**Background**

We build electroplating lines for job platers, about ten a year. Each line needs two overhead transporters on one shared runway. They lift flight bars of work out of a tank, let them drain and carry them to the next tank. The air is wet and carries acid and alkali mist.

**Goals**

- Payload 500 kg for each transporter.
- At least 13 m of travel for each, with the other parked at the far end.
- At least 25 m/min travel and 10 m/min lift. Raise a bar at least 1,250 mm.
- Hooks stop within 8 mm along the line and stay level within 10 mm.
- Belts, ropes or chains, and wheels, can be changed in place within one shift.
- Emergency stop within reach along both sides.
- The lead machine's lifting beam carries two crosswise fenders, reaching at least 400 mm fore and aft.

**Constraints**

- Flight bars have inward lugs 20 mm thick, undersides 2,640 mm above the floor, with 45 mm holes 2,480 mm apart. Their uprights stand 1,350 to 1,450 mm from the tanks' centre line. Nothing else over the tanks rises above 2,250 mm.
- Tanks and pipes take 1,700 mm left of that line and 2,100 mm right of it.
- The bay is 21 m long, 6 m wide and 5.8 m high.
- Each transporter weighs at most 1,500 kg, for the site's lift truck.
- Supply is 400 V three-phase, 7.5 kW for the pair.
- Building cost is at most €95,000 for the pair with runway.
- The maker is a steel fabricator with a small machine shop. Its saws take flat bar and tube but no rolled I or H sections, and it can't bore a welded frame in line.

The designer's answer:

**What the hoist and rails must carry**

I allow 180 kg for a lifting beam with fenders, so the hoist lifts (500 + 180) × 9.81 = 6.7 kN. For the rails I take 1,350 kg of machine and 500 kg of payload, 1,850 kg in all. The tanks sit off centre between the pipe runs, so the rails do too: 2,040 mm left and 2,460 mm right of the tanks' centre line, a gauge of 4,500 mm.

**A bridge from flat bar**

One deep girder would be cheaper than two, but the drums, the guides and a swaying load would twist it. I use two, 960 mm apart, with tubes across to carry the hoist. Rolled sections can't be sawn here, so each girder is three S235 flats welded to an I 180 × 130. If one girder took the whole 6.7 kN in mid-span, it would sag PL³/48EI = 2.9 mm.

The rails are H 160 × 160, made the same way, on portals at most 3,400 mm apart. Both machines taken as one 20 kN force in mid-bay give about 60 MPa and 3.4 mm. The portals' tie beams stand above the machines, with their tops at 5,200 mm. A leaning 80 mm square tube under each rail's front end takes drive, brake and buffer forces to the floor. A 10 kN buffer force puts 10/sin 30° = 20 kN into it, against about 100 kN to buckle it.

**Running straight on a wide gauge**

Flanged wheels on both rails would bind wherever the gauge varies. I use plain 200 × 70 polyurethane wheels and guide on the left rail only, with two pairs of track rollers 890 mm apart. Half a millimetre of play a side lets the right hook wander 1/890 × 3,168 = 3.6 mm from where the position reader puts it. If one drive pushes at its 1,050 N peak while the other side is held, a roller sees 1,050 × 4,500/890 = 5.3 kN; its static rating is 22 kN. The studs are eccentric, to suit the rail head as it comes. Steel discs 6 mm under the head stop a derailment.

The carriages are boxes with sides of 8 mm laser-cut plate. The axle bores are milled while the plates are flat, and the box is welded on mandrels. Self-aligning bearings take the tilt that is left, and their outer rings can float 0.4 mm.

Each machine has two 0.37 kW gearmotors at 29:1. They give 2 × 2.6 × 29 × 0.95/0.1 = 1.4 kN. A ramp of 0.5 m/s² needs 0.93 kN, and rolling at 1.4% adds 0.25 kN, which makes 590 N a driven wheel.

**Lifting without dripping grease**

Chain or wire rope needs lubricant, and that would end up in the baths. I choose polyester belts, 120 × 3 mm, rated at 60 kN and carrying 3.3 kN each. Alkalis attack polyester, so its maker must first confirm a life in this mist, or polypropylene must replace it. The belts wind on 200 mm drums. Two separate hoists would need electronic levelling, so I join the drum shafts with a 40 mm tie shaft and gear couplings. Both drums of a hoist are turned at one tool setting, so both belts wind alike.

Two 1.1 kW gearmotors at 85:1 give 2 × 7.4 × 85 × 0.94/0.117 = 10.1 kN on the full drum, half as much again as the load. One brake holds 16 × 85 = 1,360 N m against the load's 780 N m, so either holds alone. A coupling carries 900 N m. If a bar snags on one belt, one motor's full peak of about 885 N m would put 885/0.02 = 44 kN on 38 × 3 mm of the 12 mm keys in the couplings, or about 390 MPa, which is near their yield. The hoist inverter therefore caps the motors at their rated torque, which brings the keys to 390/1.5 = 260 MPa. The capped pull of 10.1 kN may still fall on one drum. Its 60 mm shaft spans 270 mm between pillow blocks and then sees about 32 MPa in bending, keyway not counted.

**Keeping a hanging bar still**

On belts alone the beam would swing at every start. A rigid frame of two 90 mm square tubes therefore hangs at each end of the beam. HDPE shoes on the beam run on blackened steel bars with 2 mm of play. Shims plumb the frames and set the beam's length, so nothing large needs machining after welding.

The beam is an I 160 × 140. A hook load of 2.45 kN, 325 mm outside its belt, bends it to only 4 MPa, so strength doesn't set its size. Its weight does some work: an empty beam must still pull the belts taut, and each slack-belt switch opens below 150 N. The hooks are mitred tube with cones 2,480 mm apart for the lugs' holes. Cone tip to beam underside is 100 mm, which lets a 20 mm lug pass through. Two capped 100 mm tubes bolt across the lead beam as fenders.

**Mist, plastics and power**

Polypropylene panels close the bridge from below, so drips from the hoist drives stay out of the tanks. Each is about 1.74 m long and grows some 2 mm each way from its middle over 15 K, so its M6 screws stand in 11 mm holes. Most steel is painted S235; stainless is kept for small pieces such as shims, the belts' anchor pins and the brackets near the rail, because stainless frames would break the cost aim.

Two machines on one runway would tangle trailing cables. An enclosed nine-pole conductor line inside the left rail feeds both. The inverters are sealed units in free air, so the cabinet needs no vents. The beam carries no electrics and needs no cable. A pull cord at 1,000 mm runs along both rows of columns. Distance sensors keep the machines apart, and a vane trips the safety circuit 300 mm before each end stop.

**Building and reaching it again**

The carriages are dowelled and bolted to the girders. The hoist is built on the bench and lowered on as one line of shafts, with a shim under each pillow block. One guide frame is hung, the beam enters it, and the second closes over the shoes. Then the belts are pinned. On site the machines roll in from the open end of the rails, and then the end stops go on.

For a belt change, the bolt through its inner eye draws out inboard over the pillow block. For a wheel change, the anti-derailment discs come off, and on the left the towing and limit arms too. The carriage is jacked up about 180 mm between two portals, the keyed axle slides out and the wheel is free.

**Check against the brief**

- Payload 500 kg: met; 10.1 kN against 6.7 kN.
- Travel 13 m: met; 14.7 m between buffers, 14.1 m with both limit vanes respected.
- Speeds: met; 1,370/29 rpm on a 200 mm wheel is 29.7 m/min against 25. The lift makes 11.6 m/min against 10 at its slowest, on the emptiest drum.
- Raise 1,250 mm: met; about 1,420 mm from the lugs to the top switch.
- Stop within 8 mm: to be tested; reader 1, skew 3.6 and shoe play, which tilting raises from 2 to 3.3 at the hooks, add up to 7.9 mm, so nothing is spare for the drives' own error or uneven rail heads; the roller or shoe play has to shrink.
- Level within 10 mm: to be tested; the shims level in 6 mm steps, which leaves 3 mm between the belts, and I expect 2 mm from winding; at the hooks that makes about 7 mm, and rails 5.4 mm apart in height would use up the rest.
- Changes within a shift: to be tested.
- Emergency stop: met on both sides; the cord runs over 18 m along each at 1,000 mm. Its pull round the corner pulleys is still to be tried.
- Fenders: met; 476 mm each way against 400.
- Lugs and tanks: met; the lowest hook stays 2,493 mm above the floor, against 2,250. Hooks end at 1,310 mm and guide posts start at 1,595 mm, clear of the uprights. The strut feet leave 1,890 mm left and 2,310 mm right, against 1,700 and 2,100.
- Bay: met; about 18.7 × 5.3 × 5.2 m in 21 × 6 × 5.8 m.
- Mass 1,500 kg: to be weighed; I estimate 1,200 to 1,350 kg.
- Supply: to be measured; 5.9 kW of motor output at 80% efficiency is 7.4 kW, which leaves almost nothing spare, so the line computer must keep both machines from lifting and travelling at once.
- Cost: not costed; a priced parts list has yet to show €95,000 or less. Flat bar and tube, painted mild steel, one girder design and bought drives serve it.

Weak spots: a travel brake gives 725 N at the tread, close to what I expect the lightest wheel to grip when wet, so wet stops need a trial, and a weaker brake if a wheel slides. The inverter posts pass only 25 mm under the tie beams, and rail levelling can take 6 mm of that. The hook cones are painted steel, and the lugs will rub them bare; the guide bars are only blackened and will rust. Both must become stainless. If a bar snags at full speed, the spinning rotors add a shock to the coupling keys' 260 MPa that the inverter can't hold back. A crushed key could leave each end of a hanging bar to a single brake, so such a snag must be tested before release.

design.py (build123d, millimetres) builds the pieces and their assembly, and ends with product, the parts list, where each made piece names the folder of its shop programs. Part 1 of 5:

FILE: design.py
"""Two overhead transporters of an electroplating line, on their runway.

x runs across the line, y along the rails, z up. A transporter's sizes count from
the middle between its guides, at the underside of its girders.
"""
import math
from collections import defaultdict

from build123d import *


# Plate as the shop stocks it
PLATE_2, PLATE_3, PLATE_5, PLATE_6, PLATE_8, PLATE_10, PLATE_13 = 1.9, 3.04, 4.76, 6.35, 7.94, 9.53, 12.7
PLASTIC = 5  # polypropylene sheet
CLEAR = {6: 6.6, 8: 9, 10: 11, 12: 13.5, 16: 17.5}  # ISO 273 medium
COUNTERBORE = {6: 11, 8: 15}  # DIN 974
PITCH = {6: 1, 8: 1.25, 10: 1.5, 12: 1.75, 16: 2}
LEAD_IN = 1

# Runway: H 160 rails on the brackets of portals
DECK = 4500  # underside of the girders above the floor
GAUGE, RIGHT_RAIL = 4500, 2460
LEFT_RAIL = RIGHT_RAIL - GAUGE
BAY, NEAR_PORTAL = 3400, -1120
BAYS = 5
END_BAY = 1400
PORTALS = [NEAR_PORTAL - END_BAY] + [NEAR_PORTAL + BAY * k for k in range(BAYS + 1)]
H_SIZE, H_FLANGE, H_WEB = 160, 12, 8
H_CLEAR = H_SIZE - 2 * H_FLANGE
END_PLATE = 12
RAIL_HEAD = -190
RAIL_FOOT = DECK + RAIL_HEAD - H_SIZE
RAIL_GAP = 2
RAIL_BOLT_X, RAIL_BOLT_Y, RAIL_BOLT_HOLE, RAIL_WASHER = 50, 50, 22, 5  # the wide holes let a rail be lined by 5 each way
PACKER = PLATE_6  # under each rail joint; a thinner or thicker one levels it by 6 each way
FISHPLATE, FISH_BOLT_YS, FISH_RISE = (260, 60, 15), (50, 100), 30  # on the webs' outer side, it holds two heads in line, whose flanks are dressed flush for the rollers
COLUMN_OFFSET = 160  # inner face from the rail's middle
COLUMN_TOP = 5200  # so that cabinet and hoist drives pass under them
BASE, BASE_THICK, BASE_BOLTS, BASE_HOLE = 300, 20, 230, 24  # for M20 floor anchors
JACK_SCREW = 16  # four tapped holes take the screws that plumb a column until it is grouted
COLUMN_LENGTH = COLUMN_TOP - BASE_THICK
BRACKET_LENGTH, BRACKET_H = COLUMN_OFFSET + H_SIZE / 2, 140
BRACKET_CLEAR, BRACKET_Z = BRACKET_H - 2 * H_FLANGE, RAIL_FOOT - PACKER - BRACKET_H / 2
H_OUTSTAND = (H_SIZE - H_WEB) / 2 - 1  # of a stiffener in a column or bracket
RAIL_OUTSTAND = 60  # of one in a rail: it stays, with its weld, behind the guide rollers, which reach below the head
STRUT, STRUT_WALL, STRUT_LEAN, STRUT_Y = 80, 4, 30, 350  # one under each rail's front end takes drive, brake and buffer forces to the floor
STRUT_CAP, STRUT_BOLTS = 200, [(x, y) for x in (-58, 58) for y in (-75, 75)]
STRUT_LENGTH = (RAIL_FOOT - END_PLATE - BASE_THICK) / math.cos(math.radians(STRUT_LEAN))
TIE_LENGTH = GAUGE + 2 * (COLUMN_OFFSET - END_PLATE)
TIE_BOLTS = [(y, z) for y in (-45, 45) for z in (-35, 35)]
STOP_FACE, STOP_THICK, STOP_HEIGHT, STOP_LAND, STOP_BOLT_YS = 300, 15, 270, 10, (60, 245)  # end stops, from the rail's end
TARGET_W, TARGET_TOP = 80, 280  # what the distance sensors see of an end stop or the machine ahead
TRAVEL_BUFFER, LIFT_BUFFER, BUFFER_STUD, BUFFER_Z = 80, 30, 12, 40  # the studs are cut to length
BUFFERS = {"Travel": (80, TRAVEL_BUFFER, 12), "Lift": (50, LIFT_BUFFER, 10)}  # diameter, height, thread
CONDUCTOR_X, CONDUCTOR_RISE, CONDUCTOR_W, CONDUCTOR_H = 185, 65, 60, 90  # from the left rail's foot
CONDUCTOR_WALL, CONDUCTOR_ROOF, CONDUCTOR_SLOT, CONDUCTOR_GROOVE = 4, 14, 11, (80, 85)  # it hangs slot down, by a groove in each side
HANGER_W, HANGER_LENGTH, HANGER_TOP, HANGER_PLAY, HANGER_NUT = 68, 30, 100, 0.3, 9  # the line slides in all but the first as it grows with heat
CONDUCTOR_JOINT = 100
CODE_RAIL_X = 114
FEED_BOX, FEED_GLAND_Y, END_CAP, CAP_LAP, CAP_WALL = 125, -100, 10, 20, 3  # close the conductor line
ARMS = {BAY: [-1500 + 850 * k for k in range(4)], END_BAY: [-500, 100]}  # along a rail, from its middle
ARM_WIDTH, ARM_KNEE, ARM_RISER = 40, 89, 145
ARM_STEP, ARM_TOP = CONDUCTOR_RISE - PLATE_5 / 2, CONDUCTOR_RISE + HANGER_TOP + PLATE_5 / 2
CONDUCTOR_ARM = [(-60, -PLATE_5 / 2), (ARM_KNEE, -PLATE_5 / 2), (ARM_KNEE, ARM_STEP), (ARM_RISER, ARM_STEP), (ARM_RISER, ARM_TOP), (205, ARM_TOP)]
BEND_RADIUS = 6
SUPPLY_Z, SUPPLY_W, SUPPLY_H, SUPPLY_D = 1400, 200, 240, 130
SUPPLY_SCREWS, COLUMN_EARTH = [(-45, -135), (45, 135)], (30, -260)
CORD, CORD_Z, CORD_Y, CORD_OUT, CORD_STUD = 4, 1000, 30, 18, 13  # emergency stop cord along both rows of columns
CORD_SWITCH, CORD_SWITCH_SCREW, CORD_HOOK, CORD_SHEAVE = (90, 64, 48), 45, 85, 32
CORD_SOCKET = (-CORD_SWITCH[0] / 2, 0, 30)
FEED_Y, FEED_CLIPS = -25, [1700 + 400 * k for k in range(6)]  # up the first column
SUPPLY_GLANDS = [(20, (FEED_Y, SUPPLY_H / 2, 30), 1), (16, (COLUMN_EARTH[0], -SUPPLY_H / 2, 30), -1),
                 (16, (-37, -SUPPLY_H / 2, 30), -1)]  # thread, place, up or down
P_CLIP_FOOT, P_CLIP_WALL, P_CLIP_REACH = 2.2, 2.8, 9  # DIN 3016: both legs, band with liner, from screw to cable

# The two transporters
PARKED = {"front": 0, "rear": 1670}

# End carriages
CARRIAGE_W, CARRIAGE_FRONT, CARRIAGE_REAR = 100, -750, 640
CARRIAGE_TOP, CARRIAGE_LID, CARRIAGE_CAP, CAP_FOOT = 180, 8, 12, -20
SKIRT, ARCH = -165, -40  # lower edge of the side plates at the wheels and between them
WHEEL_D, WHEEL_W, WHEEL_BORE = 200, 70, 50
DRIVEN_Y, IDLE_Y = -650, 520
AXLE_Z = RAIL_HEAD + WHEEL_D / 2
BEARING_BORE, BEARING_OD, BEARING_W, BEARING_RIM, BEARING_RACE, BEARING_X = 40, 80, 23, 53, 70, 44  # 2208: self-aligning, as the box is welded after boring
HOUSING_SPIGOT, HOUSING_FACE, HOUSING_PCD, HOUSING_SEAT = 100, 71, 118, 57.5
BEARING_END = BEARING_X + BEARING_W
HOUSING_SHOULDER = BEARING_END + 0.4  # the outer rings float, so that a narrow welded box doesn't squeeze the bearings
# Turned pieces are lists of (diameter, from, to)
HOUSING = [(HOUSING_SPIGOT - 0.08, 43, CARRIAGE_W / 2), (140, CARRIAGE_W / 2, HOUSING_FACE)]
HOUSING_BORE = [(BEARING_OD + 0.02, 43, HOUSING_SHOULDER), (72, HOUSING_SHOULDER, HOUSING_FACE - 2), (51, HOUSING_FACE - 2, HOUSING_FACE)]  # H7
TRAVEL_GEAR_FROM, TRAVEL_GEAR_TO, TRAVEL_BORE = 73, 145, 30
# k6 in the bearings, g6 in the keyed wheel, so that the axle draws out for a change of wheel
AXLE_BODY = [(40.01, -BEARING_END, -BEARING_X), (50, -BEARING_X, -40), (58, -40, -WHEEL_W / 2), (49.98, -WHEEL_W / 2, BEARING_X)]
IDLE_AXLE = [*AXLE_BODY, (40.01, BEARING_X, BEARING_END)]
DRIVE_AXLE = [*AXLE_BODY, (40.01, BEARING_X, TRAVEL_GEAR_FROM), (29.98, TRAVEL_GEAR_FROM, TRAVEL_GEAR_TO + 6)]
# DIN 6885 A keys: width, height, length, depth in the shaft, depth in the hub
KEY_8, KEY_12, KEY_14, KEY_14_LONG, KEY_18 = (8, 7, 50, 4, 3.3), (12, 8, 50, 5, 3.3), (14, 9, 56, 5.5, 3.8), (14, 9, 90, 5.5, 3.8), (18, 11, 200, 7, 4.4)
AXLE_KEYS = [(KEY_14, WHEEL_BORE, 0), (KEY_8, TRAVEL_BORE, (TRAVEL_GEAR_FROM + TRAVEL_GEAR_TO) / 2)]
# DIN 471 circlips: groove diameter, thickness, groove width, ring width
CIRCLIP = {30: (28.6, 1.5, 1.6, 3.5), 50: (47, 2, 2.15, 5.1)}
TRAVEL_OFFSET, TRAVEL_LUG = 70, 155  # motor axis and torque lug above the axle
TRAVEL_STATOR, TRAVEL_COWL, TRAVEL_END, TRAVEL_MOTOR_D = 165, 245, 335, 120
TRAVEL_BOX_TOP, TRAVEL_PLUG_X = 80, 178
TRAVEL_PIN_D, HOIST_PIN_D, LUG_SETBACK = 20, 25, 8  # torque pins in rubber bushes
TRAVEL_BUSH, HOIST_BUSH = (36, TRAVEL_PIN_D, 22), (45, HOIST_PIN_D, 30)  # outside, bore, width
TRAVEL_PIN = [(TRAVEL_PIN_D - 0.1, CARRIAGE_W / 2 - PLATE_8, 109)]
CROSS_YS, CROSS_THICK, CROSS_REACH, ROLLER_PLATE_W, CLAW_PLATE_W = (-480, 350), 20, 135, 120, 70  # plates across the skirts
ROLLER_D, ROLLER_W, ROLLER_RACE, ROLLER_COLLAR = 52, 24, 31, (36, 0.6)  # KRE 52 stud-type track rollers, on the left rail only
ROLLER_STUD, ROLLER_STUD_LENGTH, ROLLER_THREAD = 20, 41, 21
ECCENTRIC_D, ECCENTRIC_LENGTH, ECCENTRIC = 24, 18, 1  # turned by their sockets and locked by their nuts, two studs fit a head 2 over or under size
ROLLER_HOLE = ECCENTRIC_D + 0.02  # H7
ROLLER_PLAY, ROLLER_Y, CLAW_Y = 0.5, 30, -38  # the play as set limits the bridge's skew; y from the plate's middle toward the wheel
ROLLER_X = H_SIZE / 2 + ROLLER_PLAY + ROLLER_D / 2
SPACER_D, SPACER_BORE, SPACER_LEAD = 24, 12.5, 0.4
CLAW_SPACER, CLAW_D = 23, 76  # anti-derailment discs, 6 under the rail head
PAD, PAD_THICK = 160, 20  # joint between carriage and girder
JOINT_BOLTS = [(y, z) for y in (-38, 38) for z in (-50, 0, 50)]
JOINT_DOWELS, DOWEL_D, DOWEL_LENGTH = [(-65, -25), (65, 25)], 10, 30
DOWEL_TIGHT, DOWEL_SLIP = 9.97, 10.03
DOWEL_FLOAT = 1  # each way: the second dowel stands in a slot that points at the first, and only stops the joint turning
TOW_DROP, TOW_WIDTH, TOW_BOLT_Y, TOW_BOLT_Z = -155, 120, 35, 10
CONDUCTOR_Z = RAIL_FOOT + CONDUCTOR_RISE - DECK
COLLECTOR_DROP, COLLECTOR_BACK, COLLECTOR_PLAY = -36, 45, 2.5  # its body hangs under the line, and the arm reaches round to it
TOW_ROOT, TOW_LEG = (CARRIAGE_W + PLATE_5) / 2, CONDUCTOR_X + COLLECTOR_BACK + PLATE_5 / 2
TOWING_ARM = [(TOW_ROOT, 35), (TOW_ROOT, TOW_DROP + PLATE_5 / 2), (TOW_LEG, TOW_DROP + PLATE_5 / 2), (TOW_LEG, CONDUCTOR_Z + COLLECTOR_DROP - 16)]
TOW_SCREW_Y, READER_X, READER_H, TOWED_LENGTH = 40, 112, 85, 110
COLLECTOR_GLAND, GLAND_HOLE = (0, -TOWED_LENGTH / 2, COLLECTOR_DROP), 11
COLLECTOR_SCREWS = [(COLLECTOR_BACK, y, COLLECTOR_DROP) for y in (-TOW_SCREW_Y, TOW_SCREW_Y)]
# Final limit of the travel: a safety switch outside the left rail meets a vane 300 before the end stop; the brakes need 210
VANE, VANE_FACE, VANE_LEAD = (10, 350, 60), 70, 300
LIMIT_Y, LIMIT_WIDTH, LIMIT_BOLT_Y, LIMIT_X, LIMIT_KNEE, LIMIT_CLIP_Z = -200, 80, 25, 94, -120, -170
LIMIT_Z = RAIL_FOOT + H_FLANGE + VANE[2] / 2 - DECK
LIMIT_ARM = [(TOW_ROOT, 35), (TOW_ROOT, LIMIT_KNEE), (LIMIT_X - PLATE_5 / 2, LIMIT_KNEE), (LIMIT_X - PLATE_5 / 2, LIMIT_Z - 24)]
FEELER_Y, FEELER_RISE, FEELER_POST, FEELER_D, FEELER_LENGTH = -700, 45, 35, 16, 330
FEELER_DISC, FEELER_THREAD, FEELER_TAPPED, FEELER_DRILLED = [(32, 0, 36), (60, 36, 46)], 32, 36, 41

# Bridge: two I 180 x 130 girders
GIRDER_H, GIRDER_W, GIRDER_FLANGE, GIRDER_WEB, GIRDER_Y = 180, 130, 10, 6, 480
GIRDER_LENGTH = GAUGE - CARRIAGE_W - 2 * (PAD_THICK + END_PLATE)
GIRDER_X = (LEFT_RAIL + RIGHT_RAIL) / 2
FLANGE_GAP, WEB_GAP = 2 * GIRDER_Y - GIRDER_W, 2 * GIRDER_Y - GIRDER_WEB
STIFFENER_X, STIFFENER_W, RIB = -1765, 90, 8
RIB_PITCH, RIB_W = 375, 50
PANEL_X, PANEL_Y, PANEL_SEAM, PANEL_HOLE = 1740, 535, 2.5, 11  # holes oversize, as the sheet grows with heat
PANEL_EDGE_Y = 520
EDGE_SCREWS = [45 + 90 * k for k in range(18)] + [1720]
ROW_SCREWS, SEAM_SCREW_X = [95 * k for k in range(-4, 5)], 13
NOTCH_SCREWS = [(1508, 55 * k) for k in range(-5, 6)] + [(EDGE_SCREWS[-1], side * 320) for side in (-1, 1)]
PANEL_SCREWS = ([(x, side * PANEL_EDGE_Y) for x in EDGE_SCREWS for side in (-1, 1)]
                + [(x, y) for x in (SEAM_SCREW_X, RIB_PITCH, 2 * RIB_PITCH, 3 * RIB_PITCH) for y in ROW_SCREWS]
                + NOTCH_SCREWS)
BELT_SLOT = (140, 80)
SOLE_W = 250
SOLE_X = PANEL_X - SOLE_W / 2
BEARER_W, BEARER_H, BEARER_WALL = 80, 120, 4
BEARER_TOP = GIRDER_FLANGE + BEARER_H
JOIST_X, JOIST_H, JOIST_W, JOIST_WALL = 2035, 80, 50, 6
LEDGE, LEDGE_LENGTH = 30, 780
DECK_THICK, DECK_FROM, DECK_TO, DECK_W = 15, 1640, 2405, 470
DECK_SCREW_X, DECK_SCREW_YS = 1660, (100, 350)  # two screws fix each panel to the bearer; its clips hold it down and let it grow
LEFT_DECK_SCREWS = [(-DECK_SCREW_X, -DECK_SCREW_YS[0]), (-DECK_SCREW_X, DECK_SCREW_YS[1])]
LEFT_DECK_TO, LEFT_DECK_YS = -1985, (-235, 385)
CLIP = [(44, -2 * JOIST_WALL, -JOIST_WALL), (16, -JOIST_WALL, 0)]
CLIP_OFFSET = 9
LEDGE_CLIP = CARRIAGE_W / 2 + LEDGE + CLIP_OFFSET
DECK_CLIPS = [(x, y) for x in (JOIST_X - JOIST_W - CLIP_OFFSET, RIGHT_RAIL - LEDGE_CLIP) for y in (45, 365)]
LEFT_DECK_CLIPS = [(LEFT_RAIL + LEDGE_CLIP, y) for y in (-180, 330)]

# Guide frames
GUIDE_X, GUIDE_Y, GUIDE, GUIDE_WALL, GUIDE_LENGTH = 1640, 185, 90, 6, 1854
HEAD_W, HEAD_LENGTH, HEAD_THICK = 215, 590, 16
HEAD_X = PANEL_X - HEAD_W / 2
HEAD_BOLT_XS, HEAD_BOLT_YS = (1555, 1712), (-265, 0, 265)
HEAD_BOLTS = [(x, y) for x in HEAD_BOLT_XS for y in HEAD_BOLT_YS]
HEAD_SHIM_W = 40  # a shim on each row of bolts plumbs the frame: 0.1 between them moves its foot by 1.2
HEAD_UNDER = -PLATE_2 - HEAD_THICK
GUIDE_FOOT = HEAD_UNDER - GUIDE_LENGTH
BAR_W, BAR_THICK, BAR_SEAT = 50, 15, 6
BAR_SCREWS = [-865 + 432.5 * k for k in range(5)]
BRACE_X, BRACE_Y, BRACE, BRACE_WALL, BRACE_CAP = 1630, 520, 50, 3, 12
RUNGS, LOW_RUNG = (-265, -750), -1540
RUNG_FROM = GUIDE_Y + GUIDE / 2
RUNG_LENGTH = BRACE_Y - BRACE / 2 - RUNG_FROM
GUIDE_BACK = GUIDE_X + GUIDE / 2
HOOP_DEPTH, HOOP_Y, HOOP_WIDTH, HOOPS, HOOP_SCREW_Y, HOOP_RADIUS = 85, 217, 40, (-600, -990, -1500), 150, 9
HOOP = [(-HOOP_Y, 0), (-HOOP_Y, HOOP_DEPTH - PLATE_6 / 2), (HOOP_Y, HOOP_DEPTH - PLATE_6 / 2), (HOOP_Y, 0)]
SHIELD_Y, SHIELD_HEIGHT, SHIELD_Z, SHIELD_RADIUS = 225, 1298, -1219, 10
SHIELD = [(-SHIELD_Y, 1), (-SHIELD_Y, HOOP_DEPTH + PLASTIC / 2), (SHIELD_Y, HOOP_DEPTH + PLASTIC / 2), (SHIELD_Y, 1)]
# Both stop lugs pass the M18 switch at each end of the lift: the first slows the beam, the second stops it
SENSOR_BARS, SENSOR_BAR, SENSOR_HOLE = (-305, -1580), 12, 18.5
DUCT_Y, DUCT_W, DUCT_H, DUCT_WALL, DUCT_LENGTH, DUCT_Z = 197, 30, 45, 2, 1390, -925

# Lifting beam: I 160 x 140
BEAM_H, BEAM_W, BEAM_FLANGE, BEAM_WEB, BEAM_LENGTH, BEAM_FOOT = 160, 140, 10, 6, 3134, -1695
BEAM_TOP = BEAM_FOOT + BEAM_H
BEAM_CLEAR = BEAM_H - 2 * BEAM_FLANGE
BEAM_RIBS, BEAM_RIB_W = (780, 875, 955, 1050, 1110, 1165), 65
SLIDE_W, SLIDE_FOOT, SLIDE_TOP = 220, -1740, -1455  # the plate at each end
SLIDE_SHIMS = 2  # behind each slide plate; fewer or more of them set the beam to its guides, by 12 each way in all
SLIDE_FACE = BEAM_LENGTH / 2 + 2 * END_PLATE + SLIDE_SHIMS * PLATE_3
SLIDE_BOLT = 35
SLIDE_BOLTS = [(y, z) for y in (-SLIDE_BOLT, SLIDE_BOLT) for z in (-SLIDE_BOLT, SLIDE_BOLT)]
LUG_LENGTH, LUG_W, LUG_H, LOW_LUG = 76, 60, 20, -1720
SHOE, SHOE_LENGTH, SHOE_Y, SHOE_PLAY, SHOE_SEAT = 70, 62, 100, 2, 28
SHOE_ZS = (SLIDE_FOOT + SHOE / 2, SLIDE_TOP - SHOE / 2)
SHOE_SCREWS, SHOE_POCKET = [(-8, -18), (-8, 18)], 18
SHOE_HEEL = GUIDE_X - BAR_W / 2 - SHOE_PLAY - SLIDE_FACE
SHOE_FLANK = GUIDE_Y - GUIDE / 2 - BAR_THICK - SHOE_PLAY - SHOE_Y
HOOK_X, HOOK_Z, HOOK_TIP, HOOK_W, HOOK_H, HOOK_WALL, CAP = 1125, -1860, 1304, 100, 50, 6, 6
GUSSET_TOP, GUSSET_FOOT = 110, 15
CONE_X, CONE_D, CONE_TIP, CONE_H, CONE_SPIGOT = 1240, 40, 12, 40, 16
LINER_FROM, LINER_W, LINER_SCREWS = 1165, 76, (1190, 1285)
LINER_SINK = 13.5  # ISO 10642 M6
SHANK_LINER, SHANK_LINER_RISE, SHANK_LINER_SCREWS = 120, 95, (-15, 40)  # up the hook's shank, from the arm's middle
FENDER_X, FENDER, FENDER_WALL, FENDER_LENGTH = 630, 100, 6, 940
FENDER_BOLTS = [(x, y) for x in (-30, 30) for y in (-45, 45)]
CHEEK_X, CHEEK, CHEEK_R, CHEEK_FOOT, CHEEK_BOLT_Y, CHEEK_RISE, ANCHOR_D = 88, 30, 28, 22, 51, 74, 30
SHIMS = 2  # under each cheek; moved from one belt's cheeks to the other's, they level the beam between two teeth of a coupling
ANCHOR_RISE = CHEEK_RISE + SHIMS * PLATE_3
ANCHOR_END = CHEEK_X + CHEEK / 2
ANCHOR_PIN = [(38, -ANCHOR_END - 6, -ANCHOR_END), (ANCHOR_D - 0.1, -ANCHOR_END, ANCHOR_END + 7)]
ANCHOR_CLIP = ANCHOR_END + 0.3
LIFT_UP = HEAD_UNDER - LIFT_BUFFER - SLIDE_TOP
LIFT_TOP = LIFT_UP - 15  # where the top switch stops the beam
LIFT_DOWN = GUIDE_FOOT + LIFT_BUFFER - LOW_LUG

# Hoist: sizes along a drum shaft count outward from the belt's middle
BELT_X, BELT_W, BELT = 915, 120, 3
DRUM_D, DRUM_FLANGE_D, DRUM_W, DEAD_TURNS, DRUM_GAP = 200, 300, BELT_W + 4, 3, 16
BED_STOCK = 0.5  # turned off the welded drum, true to its hub, so that both belts wind alike
ROLLED_R = DRUM_D / 2 + BED_STOCK
# The shell's tabs stand in slots of the flanges and are plug welded from outside, so that no bead lies in the belt's bed
DRUM_TABS, DRUM_TAB_ARC, DRUM_TAB_LENGTH, DRUM_TAB_PLAY = 6, 24, 4, 0.25
DRUM_TAB_PITCH = (360 - DRUM_GAP - DRUM_TAB_ARC) / (DRUM_TABS - 1)
DRUM_TAB_STARTS = [DRUM_GAP / 2 + DRUM_TAB_PITCH * k for k in range(DRUM_TABS)]
WOUND_R = DRUM_D / 2 + DEAD_TURNS * BELT
SHAFT_Y = -WOUND_R - BELT / 2
EYE_R, EYE_BOLT = 81, 12  # the bolt through the belt's inner eye draws out inboard, over the pillow block
SHAFT_D, TIE_SHAFT_D, HOIST_BORE, STUB_D = 60, 40, 50, 12
BLOCK_X, BLOCK_PAD, BLOCK_PAD_LENGTH = 135, 25, 250
BLOCK_H, BLOCK_L, BLOCK_W, BLOCK_BOLTS, BLOCK_FOOT = 69.8, 241, 70, 184, 25  # UCP212
BLOCK_HUB, BLOCK_BODY, BLOCK_RIM, BLOCK_RING, BLOCK_SHORT, BLOCK_GRUB = 68.2, 45, 75.6, 65.1, 25.4, 30
SHAFT_Z = BEARER_TOP + BLOCK_PAD + PLATE_2 + BLOCK_H  # a shim under each pillow block brings the four into line
HUB_END, HUB_D, HUB_SPIGOT = BLOCK_X - BLOCK_SHORT, 98, 90  # one hub runs through both flanges
HUB = [(HUB_SPIGOT - 0.3, -HUB_END, -DRUM_W / 2), (HUB_D, -DRUM_W / 2, DRUM_W / 2), (HUB_SPIGOT - 0.3, DRUM_W / 2, HUB_END)]
HUB_BORE = [(SHAFT_D, -HUB_END, HUB_END)]
HOIST_GEAR_FROM, HOIST_GEAR_TO, SLEEVE = 185, 295, 120
SHAFT_END = -HOIST_GEAR_FROM - SLEEVE / 2 + 1
STUB_FROM, STUB_TO = HOIST_GEAR_TO + 8, HOIST_GEAR_TO + 32
STUB_FLAT, FLAT_FROM = 5, STUB_FROM + 2  # the flat drives the encoder or the cam switch
DRUM_SHAFT = [(39.98, SHAFT_END, -HOIST_GEAR_FROM), (59.98, -HOIST_GEAR_FROM, HOIST_GEAR_FROM),
              (49.98, HOIST_GEAR_FROM, STUB_FROM), (11.98, STUB_FROM, STUB_TO)]
# Gear couplings: each takes 1 degree of tilt, and meshed one of its 50 teeth further it takes up 14 of one belt's length
SLEEVE_X, SLEEVE_D, SLEEVE_HUB, SLEEVE_TEETH, SLEEVE_GRUB = BELT_X - HOIST_GEAR_FROM - SLEEVE / 2, 95, 64, 78, 45
TIE_END, TIE_SEAT = SLEEVE_X - 1, SLEEVE_X - SLEEVE / 2 - 5
TIE_SHAFT = [(39.94, -TIE_END, -TIE_SEAT), (TIE_SHAFT_D, -TIE_SEAT, TIE_SEAT), (39.94, TIE_SEAT, TIE_END)]  # bright bar with ground ends
HOIST_OFFSET, HOIST_LUG = 160, 145  # motor axis above the shaft, torque lug below it
HOIST_PIN = [(HOIST_PIN_D - 0.1, BLOCK_X - BEARER_W / 2 - 5, 230)]
MOTOR_FLANGE, MOTOR_D, MOTOR_LENGTH, MOTOR_BOX_TOP, MOTOR_BOX_AT = 200, 174, 190, 134, 105  # IEC 90S
COWL_LENGTH = 115
ENCODER_LENGTH, CAM_SWITCH_LENGTH = 75, 130  # each rides on the shaft's end
TETHER, TETHER_W, TETHER_LEG, TETHER_SCREW = 0.5, 40, 36, 45  # a spring plate keeps it from turning and gives to run-out
COUNTER_HUB_D, COUNTER_HUB, COUNTER_GRUB = 24, (12, 36), 26
STRIP_LENGTH, STRIP_W, STRIP_H, STRIP_BEVEL, STRIP_Z = 180, 60, 15, 6.5, 50  # belt guides
SLOT = BELT + 7  # the belt lies on the front strip, and moves back by 6 as its turns grow
SLOT_Y = (SLOT - BELT) / 2
SHELF_Y, SHELF_W = 35, 30
SHELF_YS = {side: SLOT_Y + side * SHELF_Y for side in (-1, 1)}
# Slack-belt switch on the rear strip, (y, z) from the belt and the strip's top: the taut belt holds its sprung roller back.
# Its 20 N push the belt 5 aside and open it when the pull falls under 150 N, a fifth of the empty beam's
SLACK_PIVOT, SLACK_ROLLER_D, SLACK_ROLLER_W, SLACK_BACK, SLACK_FOOT, SLACK_SWING = (22, 14), 24, 96, 95, 3, (-10, 10)
SLACK_ROLLER, SLACK_SOCKET = ((BELT + SLACK_ROLLER_D) / 2, 53), (0, SLACK_BACK, SLACK_PIVOT[1])
GUARD_ROOM, GUARD_RADIUS, GUARD_LENGTH, GUARD_HEM, GUARD_SCREW_Z = 160, 150, 2180, -93, -12  # over drums and shafts, from their axis
GUARD_MIDDLE, GUARD_POST_X, GUARD_POST_W = GUARD_ROOM + PLASTIC / 2, BELT_X - BLOCK_X, 40
GUARD = [(-GUARD_MIDDLE, GUARD_HEM), (-GUARD_MIDDLE, GUARD_MIDDLE), (GUARD_MIDDLE, GUARD_MIDDLE), (GUARD_MIDDLE, GUARD_HEM)]
BRACKET_SCREW, BRACKET_BACK, BRACKET_WIDTH, SENSOR_RISE = 30, 28, 80, 50
SENSOR_BRACKET = [(-14, PLATE_3 / 2), (BRACKET_BACK - PLATE_3 / 2, PLATE_3 / 2), (BRACKET_BACK - PLATE_3 / 2, SENSOR_RISE + 22)]
SENSOR_BODY, SOCKET, PLUG_RISE, PLUG_REACH = 25, 10, 22, 24  # M18 x 1 sensors with M12 plugs
HOOD_RISE, HOOD_REACH = 42, 42  # where the cable leaves a motor plug

# Cabinet: its own sizes count from the middle of its floor
CABINET_X, CABINET_Y, CABINET_W, CABINET_D, CABINET_H, CABINET_WALL, DOOR = -1820, -350, 360, 180, 300, 5, 20
CABINET_ARM_W, CABINET_ARM_H, CABINET_ARM_YS = 40, 20, (-170, 60)
CABINET_FEET, CABINET_SCREW_YS = 120, (-10, 45)
CABINET_Z = GIRDER_H + CABINET_ARM_H
BACK_PLATE_Y, BACK_PLATE_W, BACK_PLATE_H = 77, 330, 260  # all inside the cabinet
BACK_PLATE_SCREWS = [(x, z) for x in (-152, 152) for z in (-118, 118)]
HAT_Y = BACK_PLATE_Y - PLATE_3
LOW_ROW, HIGH_ROW, HAT_LENGTH, HAT_SCREWS = 80, 220, 320, (-135, 135)
HAT_W, HAT_BASE, HAT_H, DEVICE_BACK = 35, 27, 7.5, 4.5  # EN 60715 top-hat rail
DEVICE_SIZES = {  # width, height, depth
    "Isolator": (54, 80, 70), "Line contactor": (45, 70, 75), "Hoist breaker": (54, 80, 70), "Travel breaker": (54, 80, 70), "Control breaker": (36, 80, 70),
    "Power supply": (40, 90, 90), "Remote IO": (80, 90, 70), "Safety relay": (45, 90, 90), "Terminal row": (120, 60, 50),
}
DEVICES = {  # piece, row, x
    "isolator": ("Isolator", HIGH_ROW, -118), "first contactor": ("Line contactor", HIGH_ROW, -68), "second contactor": ("Line contactor", HIGH_ROW, -22),
    "hoist breaker": ("Hoist breaker", HIGH_ROW, 29), "travel breaker": ("Travel breaker", HIGH_ROW, 84), "control breaker": ("Control breaker", HIGH_ROW, 130),
    "power supply": ("Power supply", LOW_ROW, -122), "remote IO": ("Remote IO", LOW_ROW, -60),
    "safety relay": ("Safety relay", LOW_ROW, 4), "terminals": ("Terminal row", LOW_ROW, 88),
}
WIRING_Y, TERMINAL_PITCH = -52, 8  # the wires cross behind the door
HANDLE_Y, HANDLE_SHAFT, HANDLE_REACH = 35, 6, 43  # the isolator is worked and locked through the left wall
GLANDS = {"Gland M20": (20, 13, 25, 27), "Gland M16": (16, 9, 20, 24)}  # thread, bore, across flats, height
FLOOR_GLANDS = {"reader": (-56, 16), "bottom": (-24, 16), "top": (8, 16), "feed": (44, 20), "earth": (80, 16)}  # x, thread
FLOOR_GLAND_Y = -38
WALL_GLANDS = {  # side, y, z, thread
    "travel supply": (1, 36, 30, 20), "travel control": (1, -3, 30, 20), "hoist supply": (1, 36, 68, 20), "hoist control": (1, -3, 68, 20),
    "ahead": (1, -42, 30, 16), "cam switch": (1, -42, 68, 16), "right slack": (1, -42, 104, 16), "left slack": (1, -3, 104, 16), "encoder": (1, 36, 104, 16),
    "beacon": (-1, -42, 105, 16), "behind": (-1, -42, 25, 16), "travel limit": (-1, -3, 65, 16),
}
STOP_BUTTON = (-35, 250)  # y and z in the left wall
PLATE_EARTH, ARM_EARTH_Y, EARTH_LUG, EARTH_SEAT = (95, 34), -38, 22, 1.5
CLINCH_HOLE, CLINCH_NUTS = 8.7, [(x, row) for x in HAT_SCREWS for row in (LOW_ROW, HIGH_ROW)]  # self-clinching nuts M6
# The inverters are sealed units that stand in free air behind the cabinet, so that it needs no vents
INVERTER_X, INVERTER_YS, INVERTER_Z = -1620, {"hoist": 110, "travel": 300}, 380
INVERTER_W, INVERTER_H, INVERTER_D, INVERTER_FINS, INVERTER_SCREW, INVERTER_POST = 160, 220, 150, 40, 121, (80, 10, 385)
INVERTER_GLANDS = {name: (x, -INVERTER_H / 2, z) for name, (x, z) in
                   {"supply": (-50, 60), "control": (-10, 80), "first motor": (-50, 100), "second motor": (-10, 120), "resistor": (50, 120)}.items()}
REST_XS, REST_Y, REST_W = (-1632, -1480), -100, 50  # their cables are tied to this bar
RESISTOR_XS, RESISTOR_SCREW, RESISTOR_LENGTH = {"hoist": -950, "travel": -1300}, 105, 180  # on the rear girder, away from all plastics
SOUNDER_X, SOUNDER_Y, SOUNDER, SOUNDER_H, SOUNDER_SCREW, BEACON_D, BEACON_FOOT, BEACON_TOP = -12, -505, 100, 115, 62, 56, 170, 280
DISTANCE_Y, LID_CABLE_X, LID_CLIPS = 345, -40, (-200, 100)
TRAY_FROM, TRAY_TO, TRAY_Y, TRAY_W, TRAY_H = -1250, 2150, -455, 80, 30
TRAY_SCREWS = [TRAY_FROM + 100 + 800 * k for k in range(5)]
POWER, CONTROL, SIGNAL, CORES, FEED = 10, 10, 5, 3, 12  # cable diameters

ON = (Align.CENTER, Align.CENTER, Align.MIN)
UNDER = (Align.CENTER, Align.CENTER, Align.MAX)
FROM_END = (Align.MIN, Align.CENTER, Align.CENTER)
RIGHT, LEFT, BACK, FRONT, UP, DOWN = (1, 0, 0), (-1, 0, 0), (0, 1, 0), (0, -1, 0), (0, 0, 1), (0, 0, -1)
SIDES = (-1, 1)
CORNERS = [(a, b) for a in SIDES for b in SIDES]


# ---------------------------------------------------------------- features that many pieces share

def facing(point, way, x_dir=None):
    """A place whose z axis points that way."""
    return Plane(point, x_dir=x_dir, z_dir=way).location


def across(point, side=1):
    """A place whose z axis runs across the line, with its y axis up."""
    return facing(point, (side, 0, 0), (0, side, 0))


def drill(d, points, way=UP, reach=100):
    """Holes that reach so far to both sides of their points."""
    with Locations(*[facing(point, way) for point in points]):
        Cylinder(d / 2, 2 * reach, mode=Mode.SUBTRACT)


def disc(d, start, end, at=(0, 0), mode=Mode.ADD):
    with Locations((*at, start)):
        Cylinder(d / 2, end - start, align=ON, mode=mode)


def block(xs, ys, zs, mode=Mode.ADD):
    with Locations((xs[0], ys[0], zs[0])):
        Box(xs[1] - xs[0], ys[1] - ys[0], zs[1] - zs[0], align=Align.MIN, mode=mode)


def bolt_circle(pcd, z=0):
    return [Vector(pcd / 2, 0, z).rotate(Axis.Z, angle) for angle in (45, 135, 225, 315)]


def tube_section(plane, w, h, wall):
    """EN 10219 hollow section."""
    with BuildSketch(plane, mode=Mode.PRIVATE) as section:
        RectangleRounded(w, h, 2 * wall)
        RectangleRounded(w - 2 * wall, h - 2 * wall, wall, mode=Mode.SUBTRACT)
    return section.sketch


def channel_section(w, h, wall):
    with BuildSketch(Plane.YZ, mode=Mode.PRIVATE) as section:
        Rectangle(w, h, align=(Align.CENTER, Align.MIN))
        with Locations((0, wall)):
            Rectangle(w - 2 * wall, h, align=(Align.CENTER, Align.MIN), mode=Mode.SUBTRACT)
    return section.sketch


def folded_section(corners, thickness, radius):
    """Sheet folded at right angles along its middle line in XZ."""
    points = [Vector(corner) for corner in corners]
    normals = [(b - a).normalized().rotate(Axis.Z, 90) * thickness / 2 for a, b in zip(points, points[1:])]
    shifts = [normals[0], *(a + b for a, b in zip(normals, normals[1:])), normals[-1]]
    with BuildSketch(Plane.XZ, mode=Mode.PRIVATE) as section:
        Polygon(*[p - s for p, s in zip(points, shifts)], *[p + s for p, s in zip(points, shifts)][::-1], align=None)
        for point, shift, a, b in zip(points[1:], shifts[1:], normals, normals[1:]):
            inward = shift * math.copysign(1, a.cross(b).Z)
            fillet(section.vertices().sort_by_distance(point + inward)[0], radius)
            fillet(section.vertices().sort_by_distance(point - inward)[0], radius + thickness)
    return section.sketch


def contour(steps, lead=LEAD_IN, bore=False):
    """(radius, z) along a stepped shaft or bore, with a lead-in at the ends and on a shaft's shoulders."""
    points, sign = [], 1 if bore else -1
    for k, (d, start, end) in enumerate(steps):
        opens = k == 0 or (not bore and steps[k - 1][0] < d)
        closes = k == len(steps) - 1 or (not bore and steps[k + 1][0] < d)
        points += [(d / 2 + sign * lead, start), (d / 2, start + lead)] if opens else [(d / 2, start)]
        points += [(d / 2, end - lead), (d / 2 + sign * lead, end)] if closes else [(d / 2, end)]
    return points


def turned_section(steps, bore=None, lead=LEAD_IN):
    inside = contour(bore, lead / 2, bore=True) if bore else [(0, steps[0][1]), (0, steps[-1][2])]
    with BuildSketch(Plane.XZ, mode=Mode.PRIVATE) as section:
        Polygon(*contour(steps, lead), *inside[::-1], align=None)
    return section.sketch


def key_seat(key, shaft, z):
    """Where a key lies in a shaft along z."""
    return facing((shaft / 2 - key[3], 0, z), RIGHT, UP)


def shaft_keyway(key, shaft, z):
    with BuildSketch(Plane(key_seat(key, shaft, z)), mode=Mode.PRIVATE) as slot:
        SlotOverall(key[2], key[0])
    extrude(slot.sketch, amount=key[1], mode=Mode.SUBTRACT)


def hub_keyway(key, bore, start, end):
    block((0, bore / 2 + key[4]), (-key[0] / 2, key[0] / 2), (start, end), Mode.SUBTRACT)


def circlip_groove(shaft, z):
    groove, _, width, _ = CIRCLIP[shaft]
    with BuildSketch(Plane.XY.offset(z), mode=Mode.PRIVATE) as ring:
        Circle(shaft / 2 + 1)
        Circle(groove / 2, mode=Mode.SUBTRACT)
    extrude(ring.sketch, amount=width, mode=Mode.SUBTRACT)


def hexagon(flats, start, end, mode=Mode.ADD):
    with BuildSketch(Plane.XY.offset(start), mode=Mode.PRIVATE) as outline:
        RegularPolygon(flats / 2, 6, major_radius=False)
    extrude(outline.sketch, amount=end - start, mode=mode)


def flat_bar(x, y, z, align=Align.CENTER):
    with BuildPart() as bar:
        Box(x, y, z, align=align)
    return bar.part


def slotted_shim(width, length, thickness, bolt, ys, deepest=0):
    """It slides in past the slackened bolts, the furthest of which stands at x = deepest."""
    with BuildPart() as shim:
        with BuildSketch():
            Rectangle(width, length)
            with Locations(*[(width / 2, y) for y in ys]):
                SlotCenterToCenter(width - 2 * deepest, CLEAR[bolt], mode=Mode.SUBTRACT)
        extrude(amount=thickness)
    return shim.part


def ring(outside, bore, length):
    with BuildPart() as part:
        Cylinder(outside / 2, length, align=ON)
        Hole(bore / 2)
    return part.part


# ---------------------------------------------------------------- runway
# Rolled I and H sections are welded from three flats

def make_base_plate():
    with BuildPart() as plate:
        Box(BASE, BASE, BASE_THICK, align=ON)
        with GridLocations(BASE_BOLTS, BASE_BOLTS, 2, 2):
            Hole(BASE_HOLE / 2)
        with PolarLocations(BASE_BOLTS / 2, 4):
            Hole(JACK_SCREW / 2)
    return plate.part


def make_column_inner_flange():
    with BuildPart() as flange:
        Box(COLUMN_LENGTH, H_SIZE, H_FLANGE, align=FROM_END)
        drill(12, [(COLUMN_LENGTH - H_SIZE / 2 + z, y, 0) for y, z in TIE_BOLTS])
        drill(6, [(SUPPLY_Z - BASE_THICK + z, y, 0) for y, z in (*SUPPLY_SCREWS, COLUMN_EARTH)])
        drill(6, [(z - BASE_THICK, FEED_Y - FEED / 2 - P_CLIP_REACH, 0) for z in FEED_CLIPS])
        drill(8, [(CORD_Z - BASE_THICK, CORD_Y, 0)])
        drill(6, [(CORD_Z - BASE_THICK + side * CORD_SWITCH_SCREW, CORD_Y, 0) for side in SIDES])
    return flange.part


def make_column_web():
    return flat_bar(COLUMN_LENGTH, H_WEB, H_CLEAR, FROM_END)


def make_column_outer_flange():
    return flat_bar(COLUMN_LENGTH, H_SIZE, H_FLANGE, FROM_END)


def make_column_stiffener():
    return flat_bar(H_CLEAR, H_FLANGE, H_OUTSTAND, ON)


def make_bracket_foot():
    return flat_bar(BRACKET_LENGTH, H_SIZE, H_FLANGE, FROM_END)


def make_bracket_web():
    return flat_bar(BRACKET_LENGTH, H_WEB, BRACKET_CLEAR, FROM_END)


def make_bracket_stiffener():
    return flat_bar(RIB, BRACKET_CLEAR, H_OUTSTAND, ON)


def make_bracket_seat():
    with BuildPart() as seat:
        Box(BRACKET_LENGTH, H_SIZE, H_FLANGE, align=FROM_END)
        with Locations((H_SIZE / 2, 0)), GridLocations(2 * RAIL_BOLT_X, 2 * RAIL_BOLT_Y, 2, 2):
            Hole(12 / 2)
    return seat.part


def make_tie_flange():
    return flat_bar(TIE_LENGTH, H_SIZE, H_FLANGE)


def make_tie_web():
    return flat_bar(TIE_LENGTH, H_WEB, H_CLEAR)


def make_tie_end_plate():
    with BuildPart() as plate:
        Box(H_SIZE, H_SIZE, END_PLATE, align=ON)
        with Locations(*TIE_BOLTS):
            Hole(CLEAR[12] / 2)
    return plate.part


def make_rail_packer():
    with BuildPart() as packer:
        Box(H_SIZE, H_SIZE, PACKER, align=ON)
        with GridLocations(2 * RAIL_BOLT_X, 2 * RAIL_BOLT_Y, 2, 2):
            Hole(CLEAR[12] / 2)
    return packer.part


def make_rail_foot(bay=BAY):
    with BuildPart() as foot:
        Box(bay - RAIL_GAP, H_SIZE, H_FLANGE)
        with GridLocations(bay - 2 * RAIL_BOLT_Y, 2 * RAIL_BOLT_X, 2, 2):
            Hole(RAIL_BOLT_HOLE / 2)
    return foot.part


def make_rail_web(bay=BAY):
    with BuildPart() as web:
        Box(bay - RAIL_GAP, H_WEB, H_CLEAR)
        drill(CLEAR[12], [(end * (bay / 2 - y), 0, FISH_RISE) for end in SIDES for y in FISH_BOLT_YS], BACK)
    return web.part


def make_fishplate():
    with BuildPart() as plate:
        Box(*FISHPLATE, align=ON)
        drill(12, [(side * y, 0, 0) for side in SIDES for y in FISH_BOLT_YS])
    return plate.part


def make_rail_head():
    return flat_bar(BAY - RAIL_GAP, H_SIZE, H_FLANGE)


def stopped_rail_head(bay, end):
    with BuildPart() as head:
        Box(bay - RAIL_GAP, H_SIZE, H_FLANGE)
        drill(12, [(end * (bay / 2 - y), side * RAIL_BOLT_X, 0) for y in STOP_BOLT_YS for side in SIDES])
    return head.part


def make_last_rail_head():
    return stopped_rail_head(BAY, 1)


def make_end_rail_foot():
    with BuildPart() as foot:
        add(make_rail_foot(END_BAY))
        drill(12, [(STRUT_Y - END_BAY / 2 + y, x, 0) for x, y in STRUT_BOLTS])
    return foot.part


def make_end_rail_web():
    return make_rail_web(END_BAY)


def make_end_rail_head():
    return stopped_rail_head(END_BAY, -1)


def make_rail_stiffener():
    return flat_bar(RIB, H_CLEAR, RAIL_OUTSTAND, ON)


def make_limit_vane():
    return flat_bar(*VANE, (Align.MIN, Align.CENTER, Align.MIN))


def make_strut():
    plumb = Vector(UP).rotate(Axis.X, -STRUT_LEAN)
    with BuildPart() as strut:
        extrude(tube_section(Plane.XY.offset(-STRUT), STRUT, STRUT, STRUT_WALL), amount=STRUT_LENGTH + 2 * STRUT)
        split(bisect_by=Plane((0, 0, 0), z_dir=plumb))
        split(bisect_by=Plane((0, 0, STRUT_LENGTH), z_dir=-plumb))
        drill(8, [(0, -STRUT / 2, STRUT)], BACK, 10)  # vent
    return strut.part


def make_strut_cap():
    with BuildPart() as cap:
        Box(H_SIZE, STRUT_CAP, END_PLATE, align=ON)
        with Locations(*STRUT_BOLTS):
            Hole(CLEAR[12] / 2)
    return cap.part


def make_conductor_arm():
    with BuildPart() as arm:
        extrude(folded_section(CONDUCTOR_ARM, PLATE_5, BEND_RADIUS), amount=ARM_WIDTH / 2, both=True)
        drill(CLEAR[6], [(CODE_RAIL_X, 0, ARM_STEP), (CONDUCTOR_X, 0, ARM_TOP)], reach=10)
    return arm.part


def make_end_stop_foot():
    with BuildPart() as foot:
        block((-H_SIZE / 2, H_SIZE / 2), (STOP_LAND, STOP_FACE + STOP_LAND), (0, H_FLANGE))
        drill(CLEAR[12], [(side * RAIL_BOLT_X, y, 0) for y in STOP_BOLT_YS for side in SIDES])
    return foot.part


def make_end_stop_face(height=STOP_HEIGHT):
    with BuildPart() as face:
        Box(CARRIAGE_W, STOP_THICK, height, align=(Align.CENTER, Align.MAX, Align.MIN))
        drill(12, [(0, 0, BUFFER_Z - RAIL_HEAD - H_FLANGE)], BACK)
    return face.part


def make_tall_end_stop_face():
    return make_end_stop_face(TARGET_TOP - RAIL_HEAD - H_FLANGE)


def make_end_stop_gusset():
    length = STOP_FACE - STOP_THICK - 2 * STOP_LAND
    with BuildPart() as gusset:
        with BuildSketch():
            Polygon((0, 0), (length, 0), (length, 20), (30, STOP_HEIGHT - STOP_LAND), (0, STOP_HEIGHT - STOP_LAND), align=None)
        extrude(amount=PLATE_13)
    return gusset.part


# ---------------------------------------------------------------- end carriages

def carriage_side(inner):
    front, rear, top = CARRIAGE_FRONT + CARRIAGE_CAP, CARRIAGE_REAR - CARRIAGE_CAP, CARRIAGE_TOP - CARRIAGE_LID
    with BuildPart() as plate:
        with BuildSketch() as outline:
            Polygon((front, top), (front, CAP_FOOT), (DRIVEN_Y - 75, SKIRT), (CROSS_YS[0] + 60, SKIRT), (CROSS_YS[0] + 150, ARCH),
                    (CROSS_YS[1] - 150, ARCH), (CROSS_YS[1] - 60, SKIRT), (IDLE_Y + 75, SKIRT), (rear, CAP_FOOT), (rear, top), align=None)
            fillet(outline.vertices().filter_by_position(Axis.Y, SKIRT, ARCH), 20)
        extrude(amount=PLATE_8)
        with Locations((DRIVEN_Y, AXLE_Z), (IDLE_Y, AXLE_Z)):
            Hole(HOUSING_SPIGOT / 2)
            with Locations(*bolt_circle(HOUSING_PCD)):
                Hole(8 / 2)
        if inner:
            drill(TRAVEL_PIN_D + 0.2, [(DRIVEN_Y, AXLE_Z + TRAVEL_LUG, 0)])
            drill(8, [(side * TOW_BOLT_Y, TOW_BOLT_Z, 0) for side in SIDES])
        else:
            drill(8, [(LIMIT_Y + side * LIMIT_BOLT_Y, TOW_BOLT_Z, 0) for side in SIDES])
    return plate.part


def make_carriage_inner_plate():
    return carriage_side(inner=True)


def make_carriage_outer_plate():
    return carriage_side(inner=False)


def carriage_lid(holes):
    with BuildPart() as lid:
        block((-CARRIAGE_W / 2, CARRIAGE_W / 2), (CARRIAGE_FRONT, CARRIAGE_REAR), (-CARRIAGE_LID, 0))
        drill(6, holes)
    return lid.part


def make_right_carriage_lid():
    return carriage_lid([(side * BRACKET_SCREW, -DISTANCE_Y, 0) for side in SIDES])


def make_left_carriage_lid():
    return carriage_lid([(SOUNDER_X, SOUNDER_Y + side * SOUNDER_SCREW, 0) for side in SIDES] + [(side * BRACKET_SCREW, DISTANCE_Y, 0) for side in SIDES]
                        + [(LID_CABLE_X + SIGNAL / 2 + P_CLIP_REACH, y, 0) for y in LID_CLIPS])


def make_carriage_front_cap():
    return flat_bar(CARRIAGE_W, CARRIAGE_CAP, CARRIAGE_TOP - CARRIAGE_LID - CAP_FOOT, ON)


def make_carriage_rear_cap():
    with BuildPart() as cap:
        Box(CARRIAGE_W, CARRIAGE_CAP, CARRIAGE_TOP - CARRIAGE_LID - CAP_FOOT, align=ON)
        drill(12, [(0, 0, BUFFER_Z - CAP_FOOT)], BACK)
    return cap.part


def make_carriage_diaphragm():
    return flat_bar(CARRIAGE_W - 2 * PLATE_8, PAD, PLATE_8, ON)


def make_sensor_target():
    return flat_bar(TARGET_W, RIB, TARGET_TOP - CARRIAGE_TOP, ON)

def joint_plate(height, thickness, bolt_hole, dowel_hole, dowels=JOINT_DOWELS):
    with BuildPart() as plate:
        Box(PAD, height, thickness, align=ON)
        with Locations(*JOINT_BOLTS):
            Hole(bolt_hole / 2)
        with Locations(*dowels):
            Hole(dowel_hole / 2)
    return plate.part


def make_joint_pad():
    return joint_plate(PAD - 10, PAD_THICK, 16, DOWEL_TIGHT)


def make_deck_ledge():
    with BuildPart() as ledge:
        with BuildSketch(Plane.YZ):
            Rectangle(LEDGE, JOIST_WALL, align=Align.MIN)
            Rectangle(JOIST_WALL, LEDGE, align=Align.MIN)
        extrude(amount=LEDGE_LENGTH / 2, both=True)
    return ledge.part


def make_roller_plate():
    with BuildPart() as plate:
        Box(2 * CROSS_REACH, ROLLER_PLATE_W, CROSS_THICK)
        drill(ROLLER_HOLE, [(side * ROLLER_X, ROLLER_Y - ECCENTRIC, 0) for side in SIDES])
        drill(CLEAR[12], [(-ROLLER_X, CLAW_Y, 0)])
    return plate.part


def make_claw_plate():
    with BuildPart() as plate:
        block((-CARRIAGE_W / 2 - 10, CROSS_REACH), (-CLAW_PLATE_W / 2, CLAW_PLATE_W / 2), (-CROSS_THICK / 2, CROSS_THICK / 2))
        drill(CLEAR[12], [(ROLLER_X, 0, 0)])
    return plate.part


def make_claw_disc():
    return ring(CLAW_D, SPACER_BORE, PLATE_10)


def make_claw_spacer():
    with BuildPart() as spacer:
        revolve(turned_section([(SPACER_D, 0, CLAW_SPACER)], [(SPACER_BORE, 0, CLAW_SPACER)], SPACER_LEAD))
    return spacer.part


def make_travel_torque_pin():
    with BuildPart() as pin:
        revolve(turned_section(TRAVEL_PIN))
    return pin.part


def make_bearing_housing():
    with BuildPart() as housing:
        revolve(turned_section(HOUSING, HOUSING_BORE))
        with Locations(*bolt_circle(HOUSING_PCD, HOUSING_FACE)):
            CounterBoreHole(CLEAR[8] / 2, COUNTERBORE[8] / 2, HOUSING_FACE - HOUSING_SEAT)
        drill(8, [(side * HOUSING_PCD / 2, 0, 0) for side in SIDES])
    return housing.part


def make_idle_axle():
    with BuildPart() as axle:
        revolve(turned_section(IDLE_AXLE))
        shaft_keyway(*AXLE_KEYS[0])
        circlip_groove(WHEEL_BORE, WHEEL_W / 2)
    return axle.part


def make_drive_axle():
    with BuildPart() as axle:
        revolve(turned_section(DRIVE_AXLE))
        for key in AXLE_KEYS:
            shaft_keyway(*key)
        circlip_groove(WHEEL_BORE, WHEEL_W / 2)
        circlip_groove(TRAVEL_BORE, TRAVEL_GEAR_TO)
    return axle.part


def make_towing_arm():
    with BuildPart() as arm:
        extrude(folded_section(TOWING_ARM, PLATE_5, BEND_RADIUS), amount=TOW_WIDTH / 2, both=True)
        drill(CLEAR[8], [(CARRIAGE_W / 2, side * TOW_BOLT_Y, TOW_BOLT_Z) for side in SIDES], RIGHT)
        drill(CLEAR[6], [(READER_X, side * TOW_SCREW_Y, TOW_DROP) for side in SIDES])
        drill(CLEAR[6], [(TOW_LEG, y, CONDUCTOR_Z + z) for _, y, z in COLLECTOR_SCREWS], RIGHT)
    return arm.part


def make_limit_arm():
    with BuildPart() as arm:
        extrude(folded_section(LIMIT_ARM, PLATE_5, BEND_RADIUS), amount=LIMIT_WIDTH / 2, both=True)
        drill(CLEAR[8], [(CARRIAGE_W / 2, side * LIMIT_BOLT_Y, TOW_BOLT_Z) for side in SIDES], RIGHT)
        drill(SENSOR_HOLE, [(LIMIT_X, 0, LIMIT_Z)], RIGHT)
        drill(6, [(LIMIT_X, -SIGNAL / 2 - P_CLIP_REACH, LIMIT_CLIP_Z)], RIGHT)
    return arm.part


def make_feeler_post():
    with BuildPart() as post:
        Box(FEELER_POST, FEELER_POST, FEELER_RISE + FEELER_POST / 2, align=ON)
        drill(FEELER_D, [(0, 0, FEELER_RISE)], BACK)
    return post.part


def make_feeler_disc():
    with BuildPart() as target:
        revolve(turned_section(FEELER_DISC))
        disc(FEELER_D, 0, FEELER_TAPPED, mode=Mode.SUBTRACT)
        disc(FEELER_D - PITCH[FEELER_D], 0, FEELER_DRILLED, mode=Mode.SUBTRACT)
    return target.part


# ---------------------------------------------------------------- bridge

def make_girder_lower_flange():
    with BuildPart() as flange:
        Box(GIRDER_LENGTH, GIRDER_W, GIRDER_FLANGE)
        drill(6, [(side * x - GIRDER_X, GIRDER_Y - PANEL_EDGE_Y, 0) for x in EDGE_SCREWS for side in SIDES])
        drill(CLEAR[12], [(side * BRACE_X - GIRDER_X, GIRDER_Y - BRACE_Y, 0) for side in SIDES])
    return flange.part


def make_girder_web():
    return flat_bar(GIRDER_LENGTH, GIRDER_WEB, GIRDER_H - 2 * GIRDER_FLANGE)


def make_girder_upper_flange():
    with BuildPart() as flange:
        Box(GIRDER_LENGTH, GIRDER_W, GIRDER_FLANGE)
        drill(6, [(x - GIRDER_X, GIRDER_Y + TRAY_Y, 0) for x in TRAY_SCREWS + [x + side * RESISTOR_SCREW for x in RESISTOR_XS.values() for side in SIDES]])
        drill(20, [(side * BRACE_X - GIRDER_X, GIRDER_Y - BRACE_Y, 0) for side in SIDES])  # lets the driver reach the brace screws
    return flange.part


def make_girder_end_plate():
    first, second = (Vector(dowel) for dowel in JOINT_DOWELS)
    with BuildPart() as plate:
        add(joint_plate(GIRDER_H, END_PLATE, CLEAR[16], DOWEL_SLIP, [first]))
        with BuildSketch():
            SlotCenterPoint(second, second + (first - second).normalized() * DOWEL_FLOAT, DOWEL_SLIP)
        extrude(amount=END_PLATE, mode=Mode.SUBTRACT)
    return plate.part


def make_girder_stiffener():
    return flat_bar(STIFFENER_W, RIB, GIRDER_H - 2 * GIRDER_FLANGE)


def panel_rib(rows):
    with BuildPart() as rib:
        Box(RIB_W, FLANGE_GAP, GIRDER_FLANGE, align=ON)
        drill(6, [(x, y, 0) for x in rows for y in ROW_SCREWS])
    return rib.part


def make_panel_rib():
    return panel_rib([0])


def make_seam_rib():
    return panel_rib([-SEAM_SCREW_X, SEAM_SCREW_X])


def make_guide_sole():
    with BuildPart() as sole:
        Box(SOLE_W, FLANGE_GAP, GIRDER_FLANGE, align=ON)
        drill(CLEAR[16], [(x - SOLE_X, y, 0) for x, y in HEAD_BOLTS])
        drill(6, [(x - SOLE_X, y, 0) for x, y in NOTCH_SCREWS])
    return sole.part


def make_bearer():
    with BuildPart() as bearer:
        extrude(tube_section(Plane.XZ, BEARER_W, BEARER_H, BEARER_WALL), amount=WEB_GAP / 2, both=True)
        drill(HOIST_PIN_D, [(0, SHAFT_Y, SHAFT_Z - HOIST_LUG - BEARER_TOP + BEARER_H / 2)], RIGHT)  # takes the torque pin, or vents the tube
    return bearer.part


def make_guide_bearer():
    with BuildPart() as bearer:
        extrude(tube_section(Plane.XZ, BEARER_W, BEARER_H, BEARER_WALL), amount=WEB_GAP / 2, both=True)
        drill(6, [(DECK_SCREW_X - GUIDE_X, side * y, BEARER_H / 2) for side in SIDES for y in DECK_SCREW_YS], reach=10)
    return bearer.part


def make_inverter_post():
    with BuildPart() as post:
        Box(*INVERTER_POST, align=(Align.CENTER, Align.MIN, Align.MIN))
        drill(8, [(0, 0, INVERTER_Z - BEARER_TOP + side * INVERTER_SCREW) for side in SIDES], BACK)
    return post.part


def make_cable_rest():
    return flat_bar(REST_XS[1] - REST_XS[0], REST_W, RIB, (Align.MIN, Align.CENTER, Align.MIN))


def make_bearing_pad():
    with BuildPart() as pad:
        Box(BLOCK_W, BLOCK_PAD_LENGTH, BLOCK_PAD, align=ON)
        with GridLocations(0, BLOCK_BOLTS, 1, 2):
            Hole(16 / 2)
    return pad.part


def make_belt_guide_shelf():
    with BuildPart() as shelf:
        Box(2 * BLOCK_X - BEARER_W, SHELF_W, RIB, align=UNDER)
        with GridLocations(2 * BRACKET_SCREW, 0, 2, 1):
            Hole(6 / 2)
    return shelf.part


def make_deck_joist():
    with BuildPart() as joist:
        extrude(channel_section(JOIST_H, JOIST_W, JOIST_WALL), amount=WEB_GAP / 2, both=True)
    return joist.part


def make_cabinet_arm():
    with BuildPart() as arm:
        block((-CABINET_ARM_W / 2, CABINET_ARM_W / 2), CABINET_ARM_YS, (-CABINET_ARM_H, 0))
        drill(8, [(0, y, 0) for y in CABINET_SCREW_YS])
        drill(6, [(0, ARM_EARTH_Y, 0)])
    return arm.part


def make_ceiling_panel():
    with BuildPart() as panel:
        with BuildSketch():
            with Locations((PANEL_SEAM, 0)):
                Rectangle(PANEL_X - PANEL_SEAM, 2 * PANEL_Y, align=(Align.MIN, Align.CENTER))
            with Locations((PANEL_X, 0)):
                RectangleRounded(2 * HEAD_W + 6, HEAD_LENGTH + 6, 4, mode=Mode.SUBTRACT)
            with Locations(*[(BRACE_X, side * BRACE_Y) for side in SIDES]):
                RectangleRounded(BRACE + 6, BRACE + 6, 4, mode=Mode.SUBTRACT)
            with Locations((BELT_X, 0)):
                RectangleRounded(*BELT_SLOT, 8, mode=Mode.SUBTRACT)
            with Locations(*PANEL_SCREWS):
                Circle(PANEL_HOLE / 2, mode=Mode.SUBTRACT)
        extrude(amount=PLASTIC)
    return panel.part
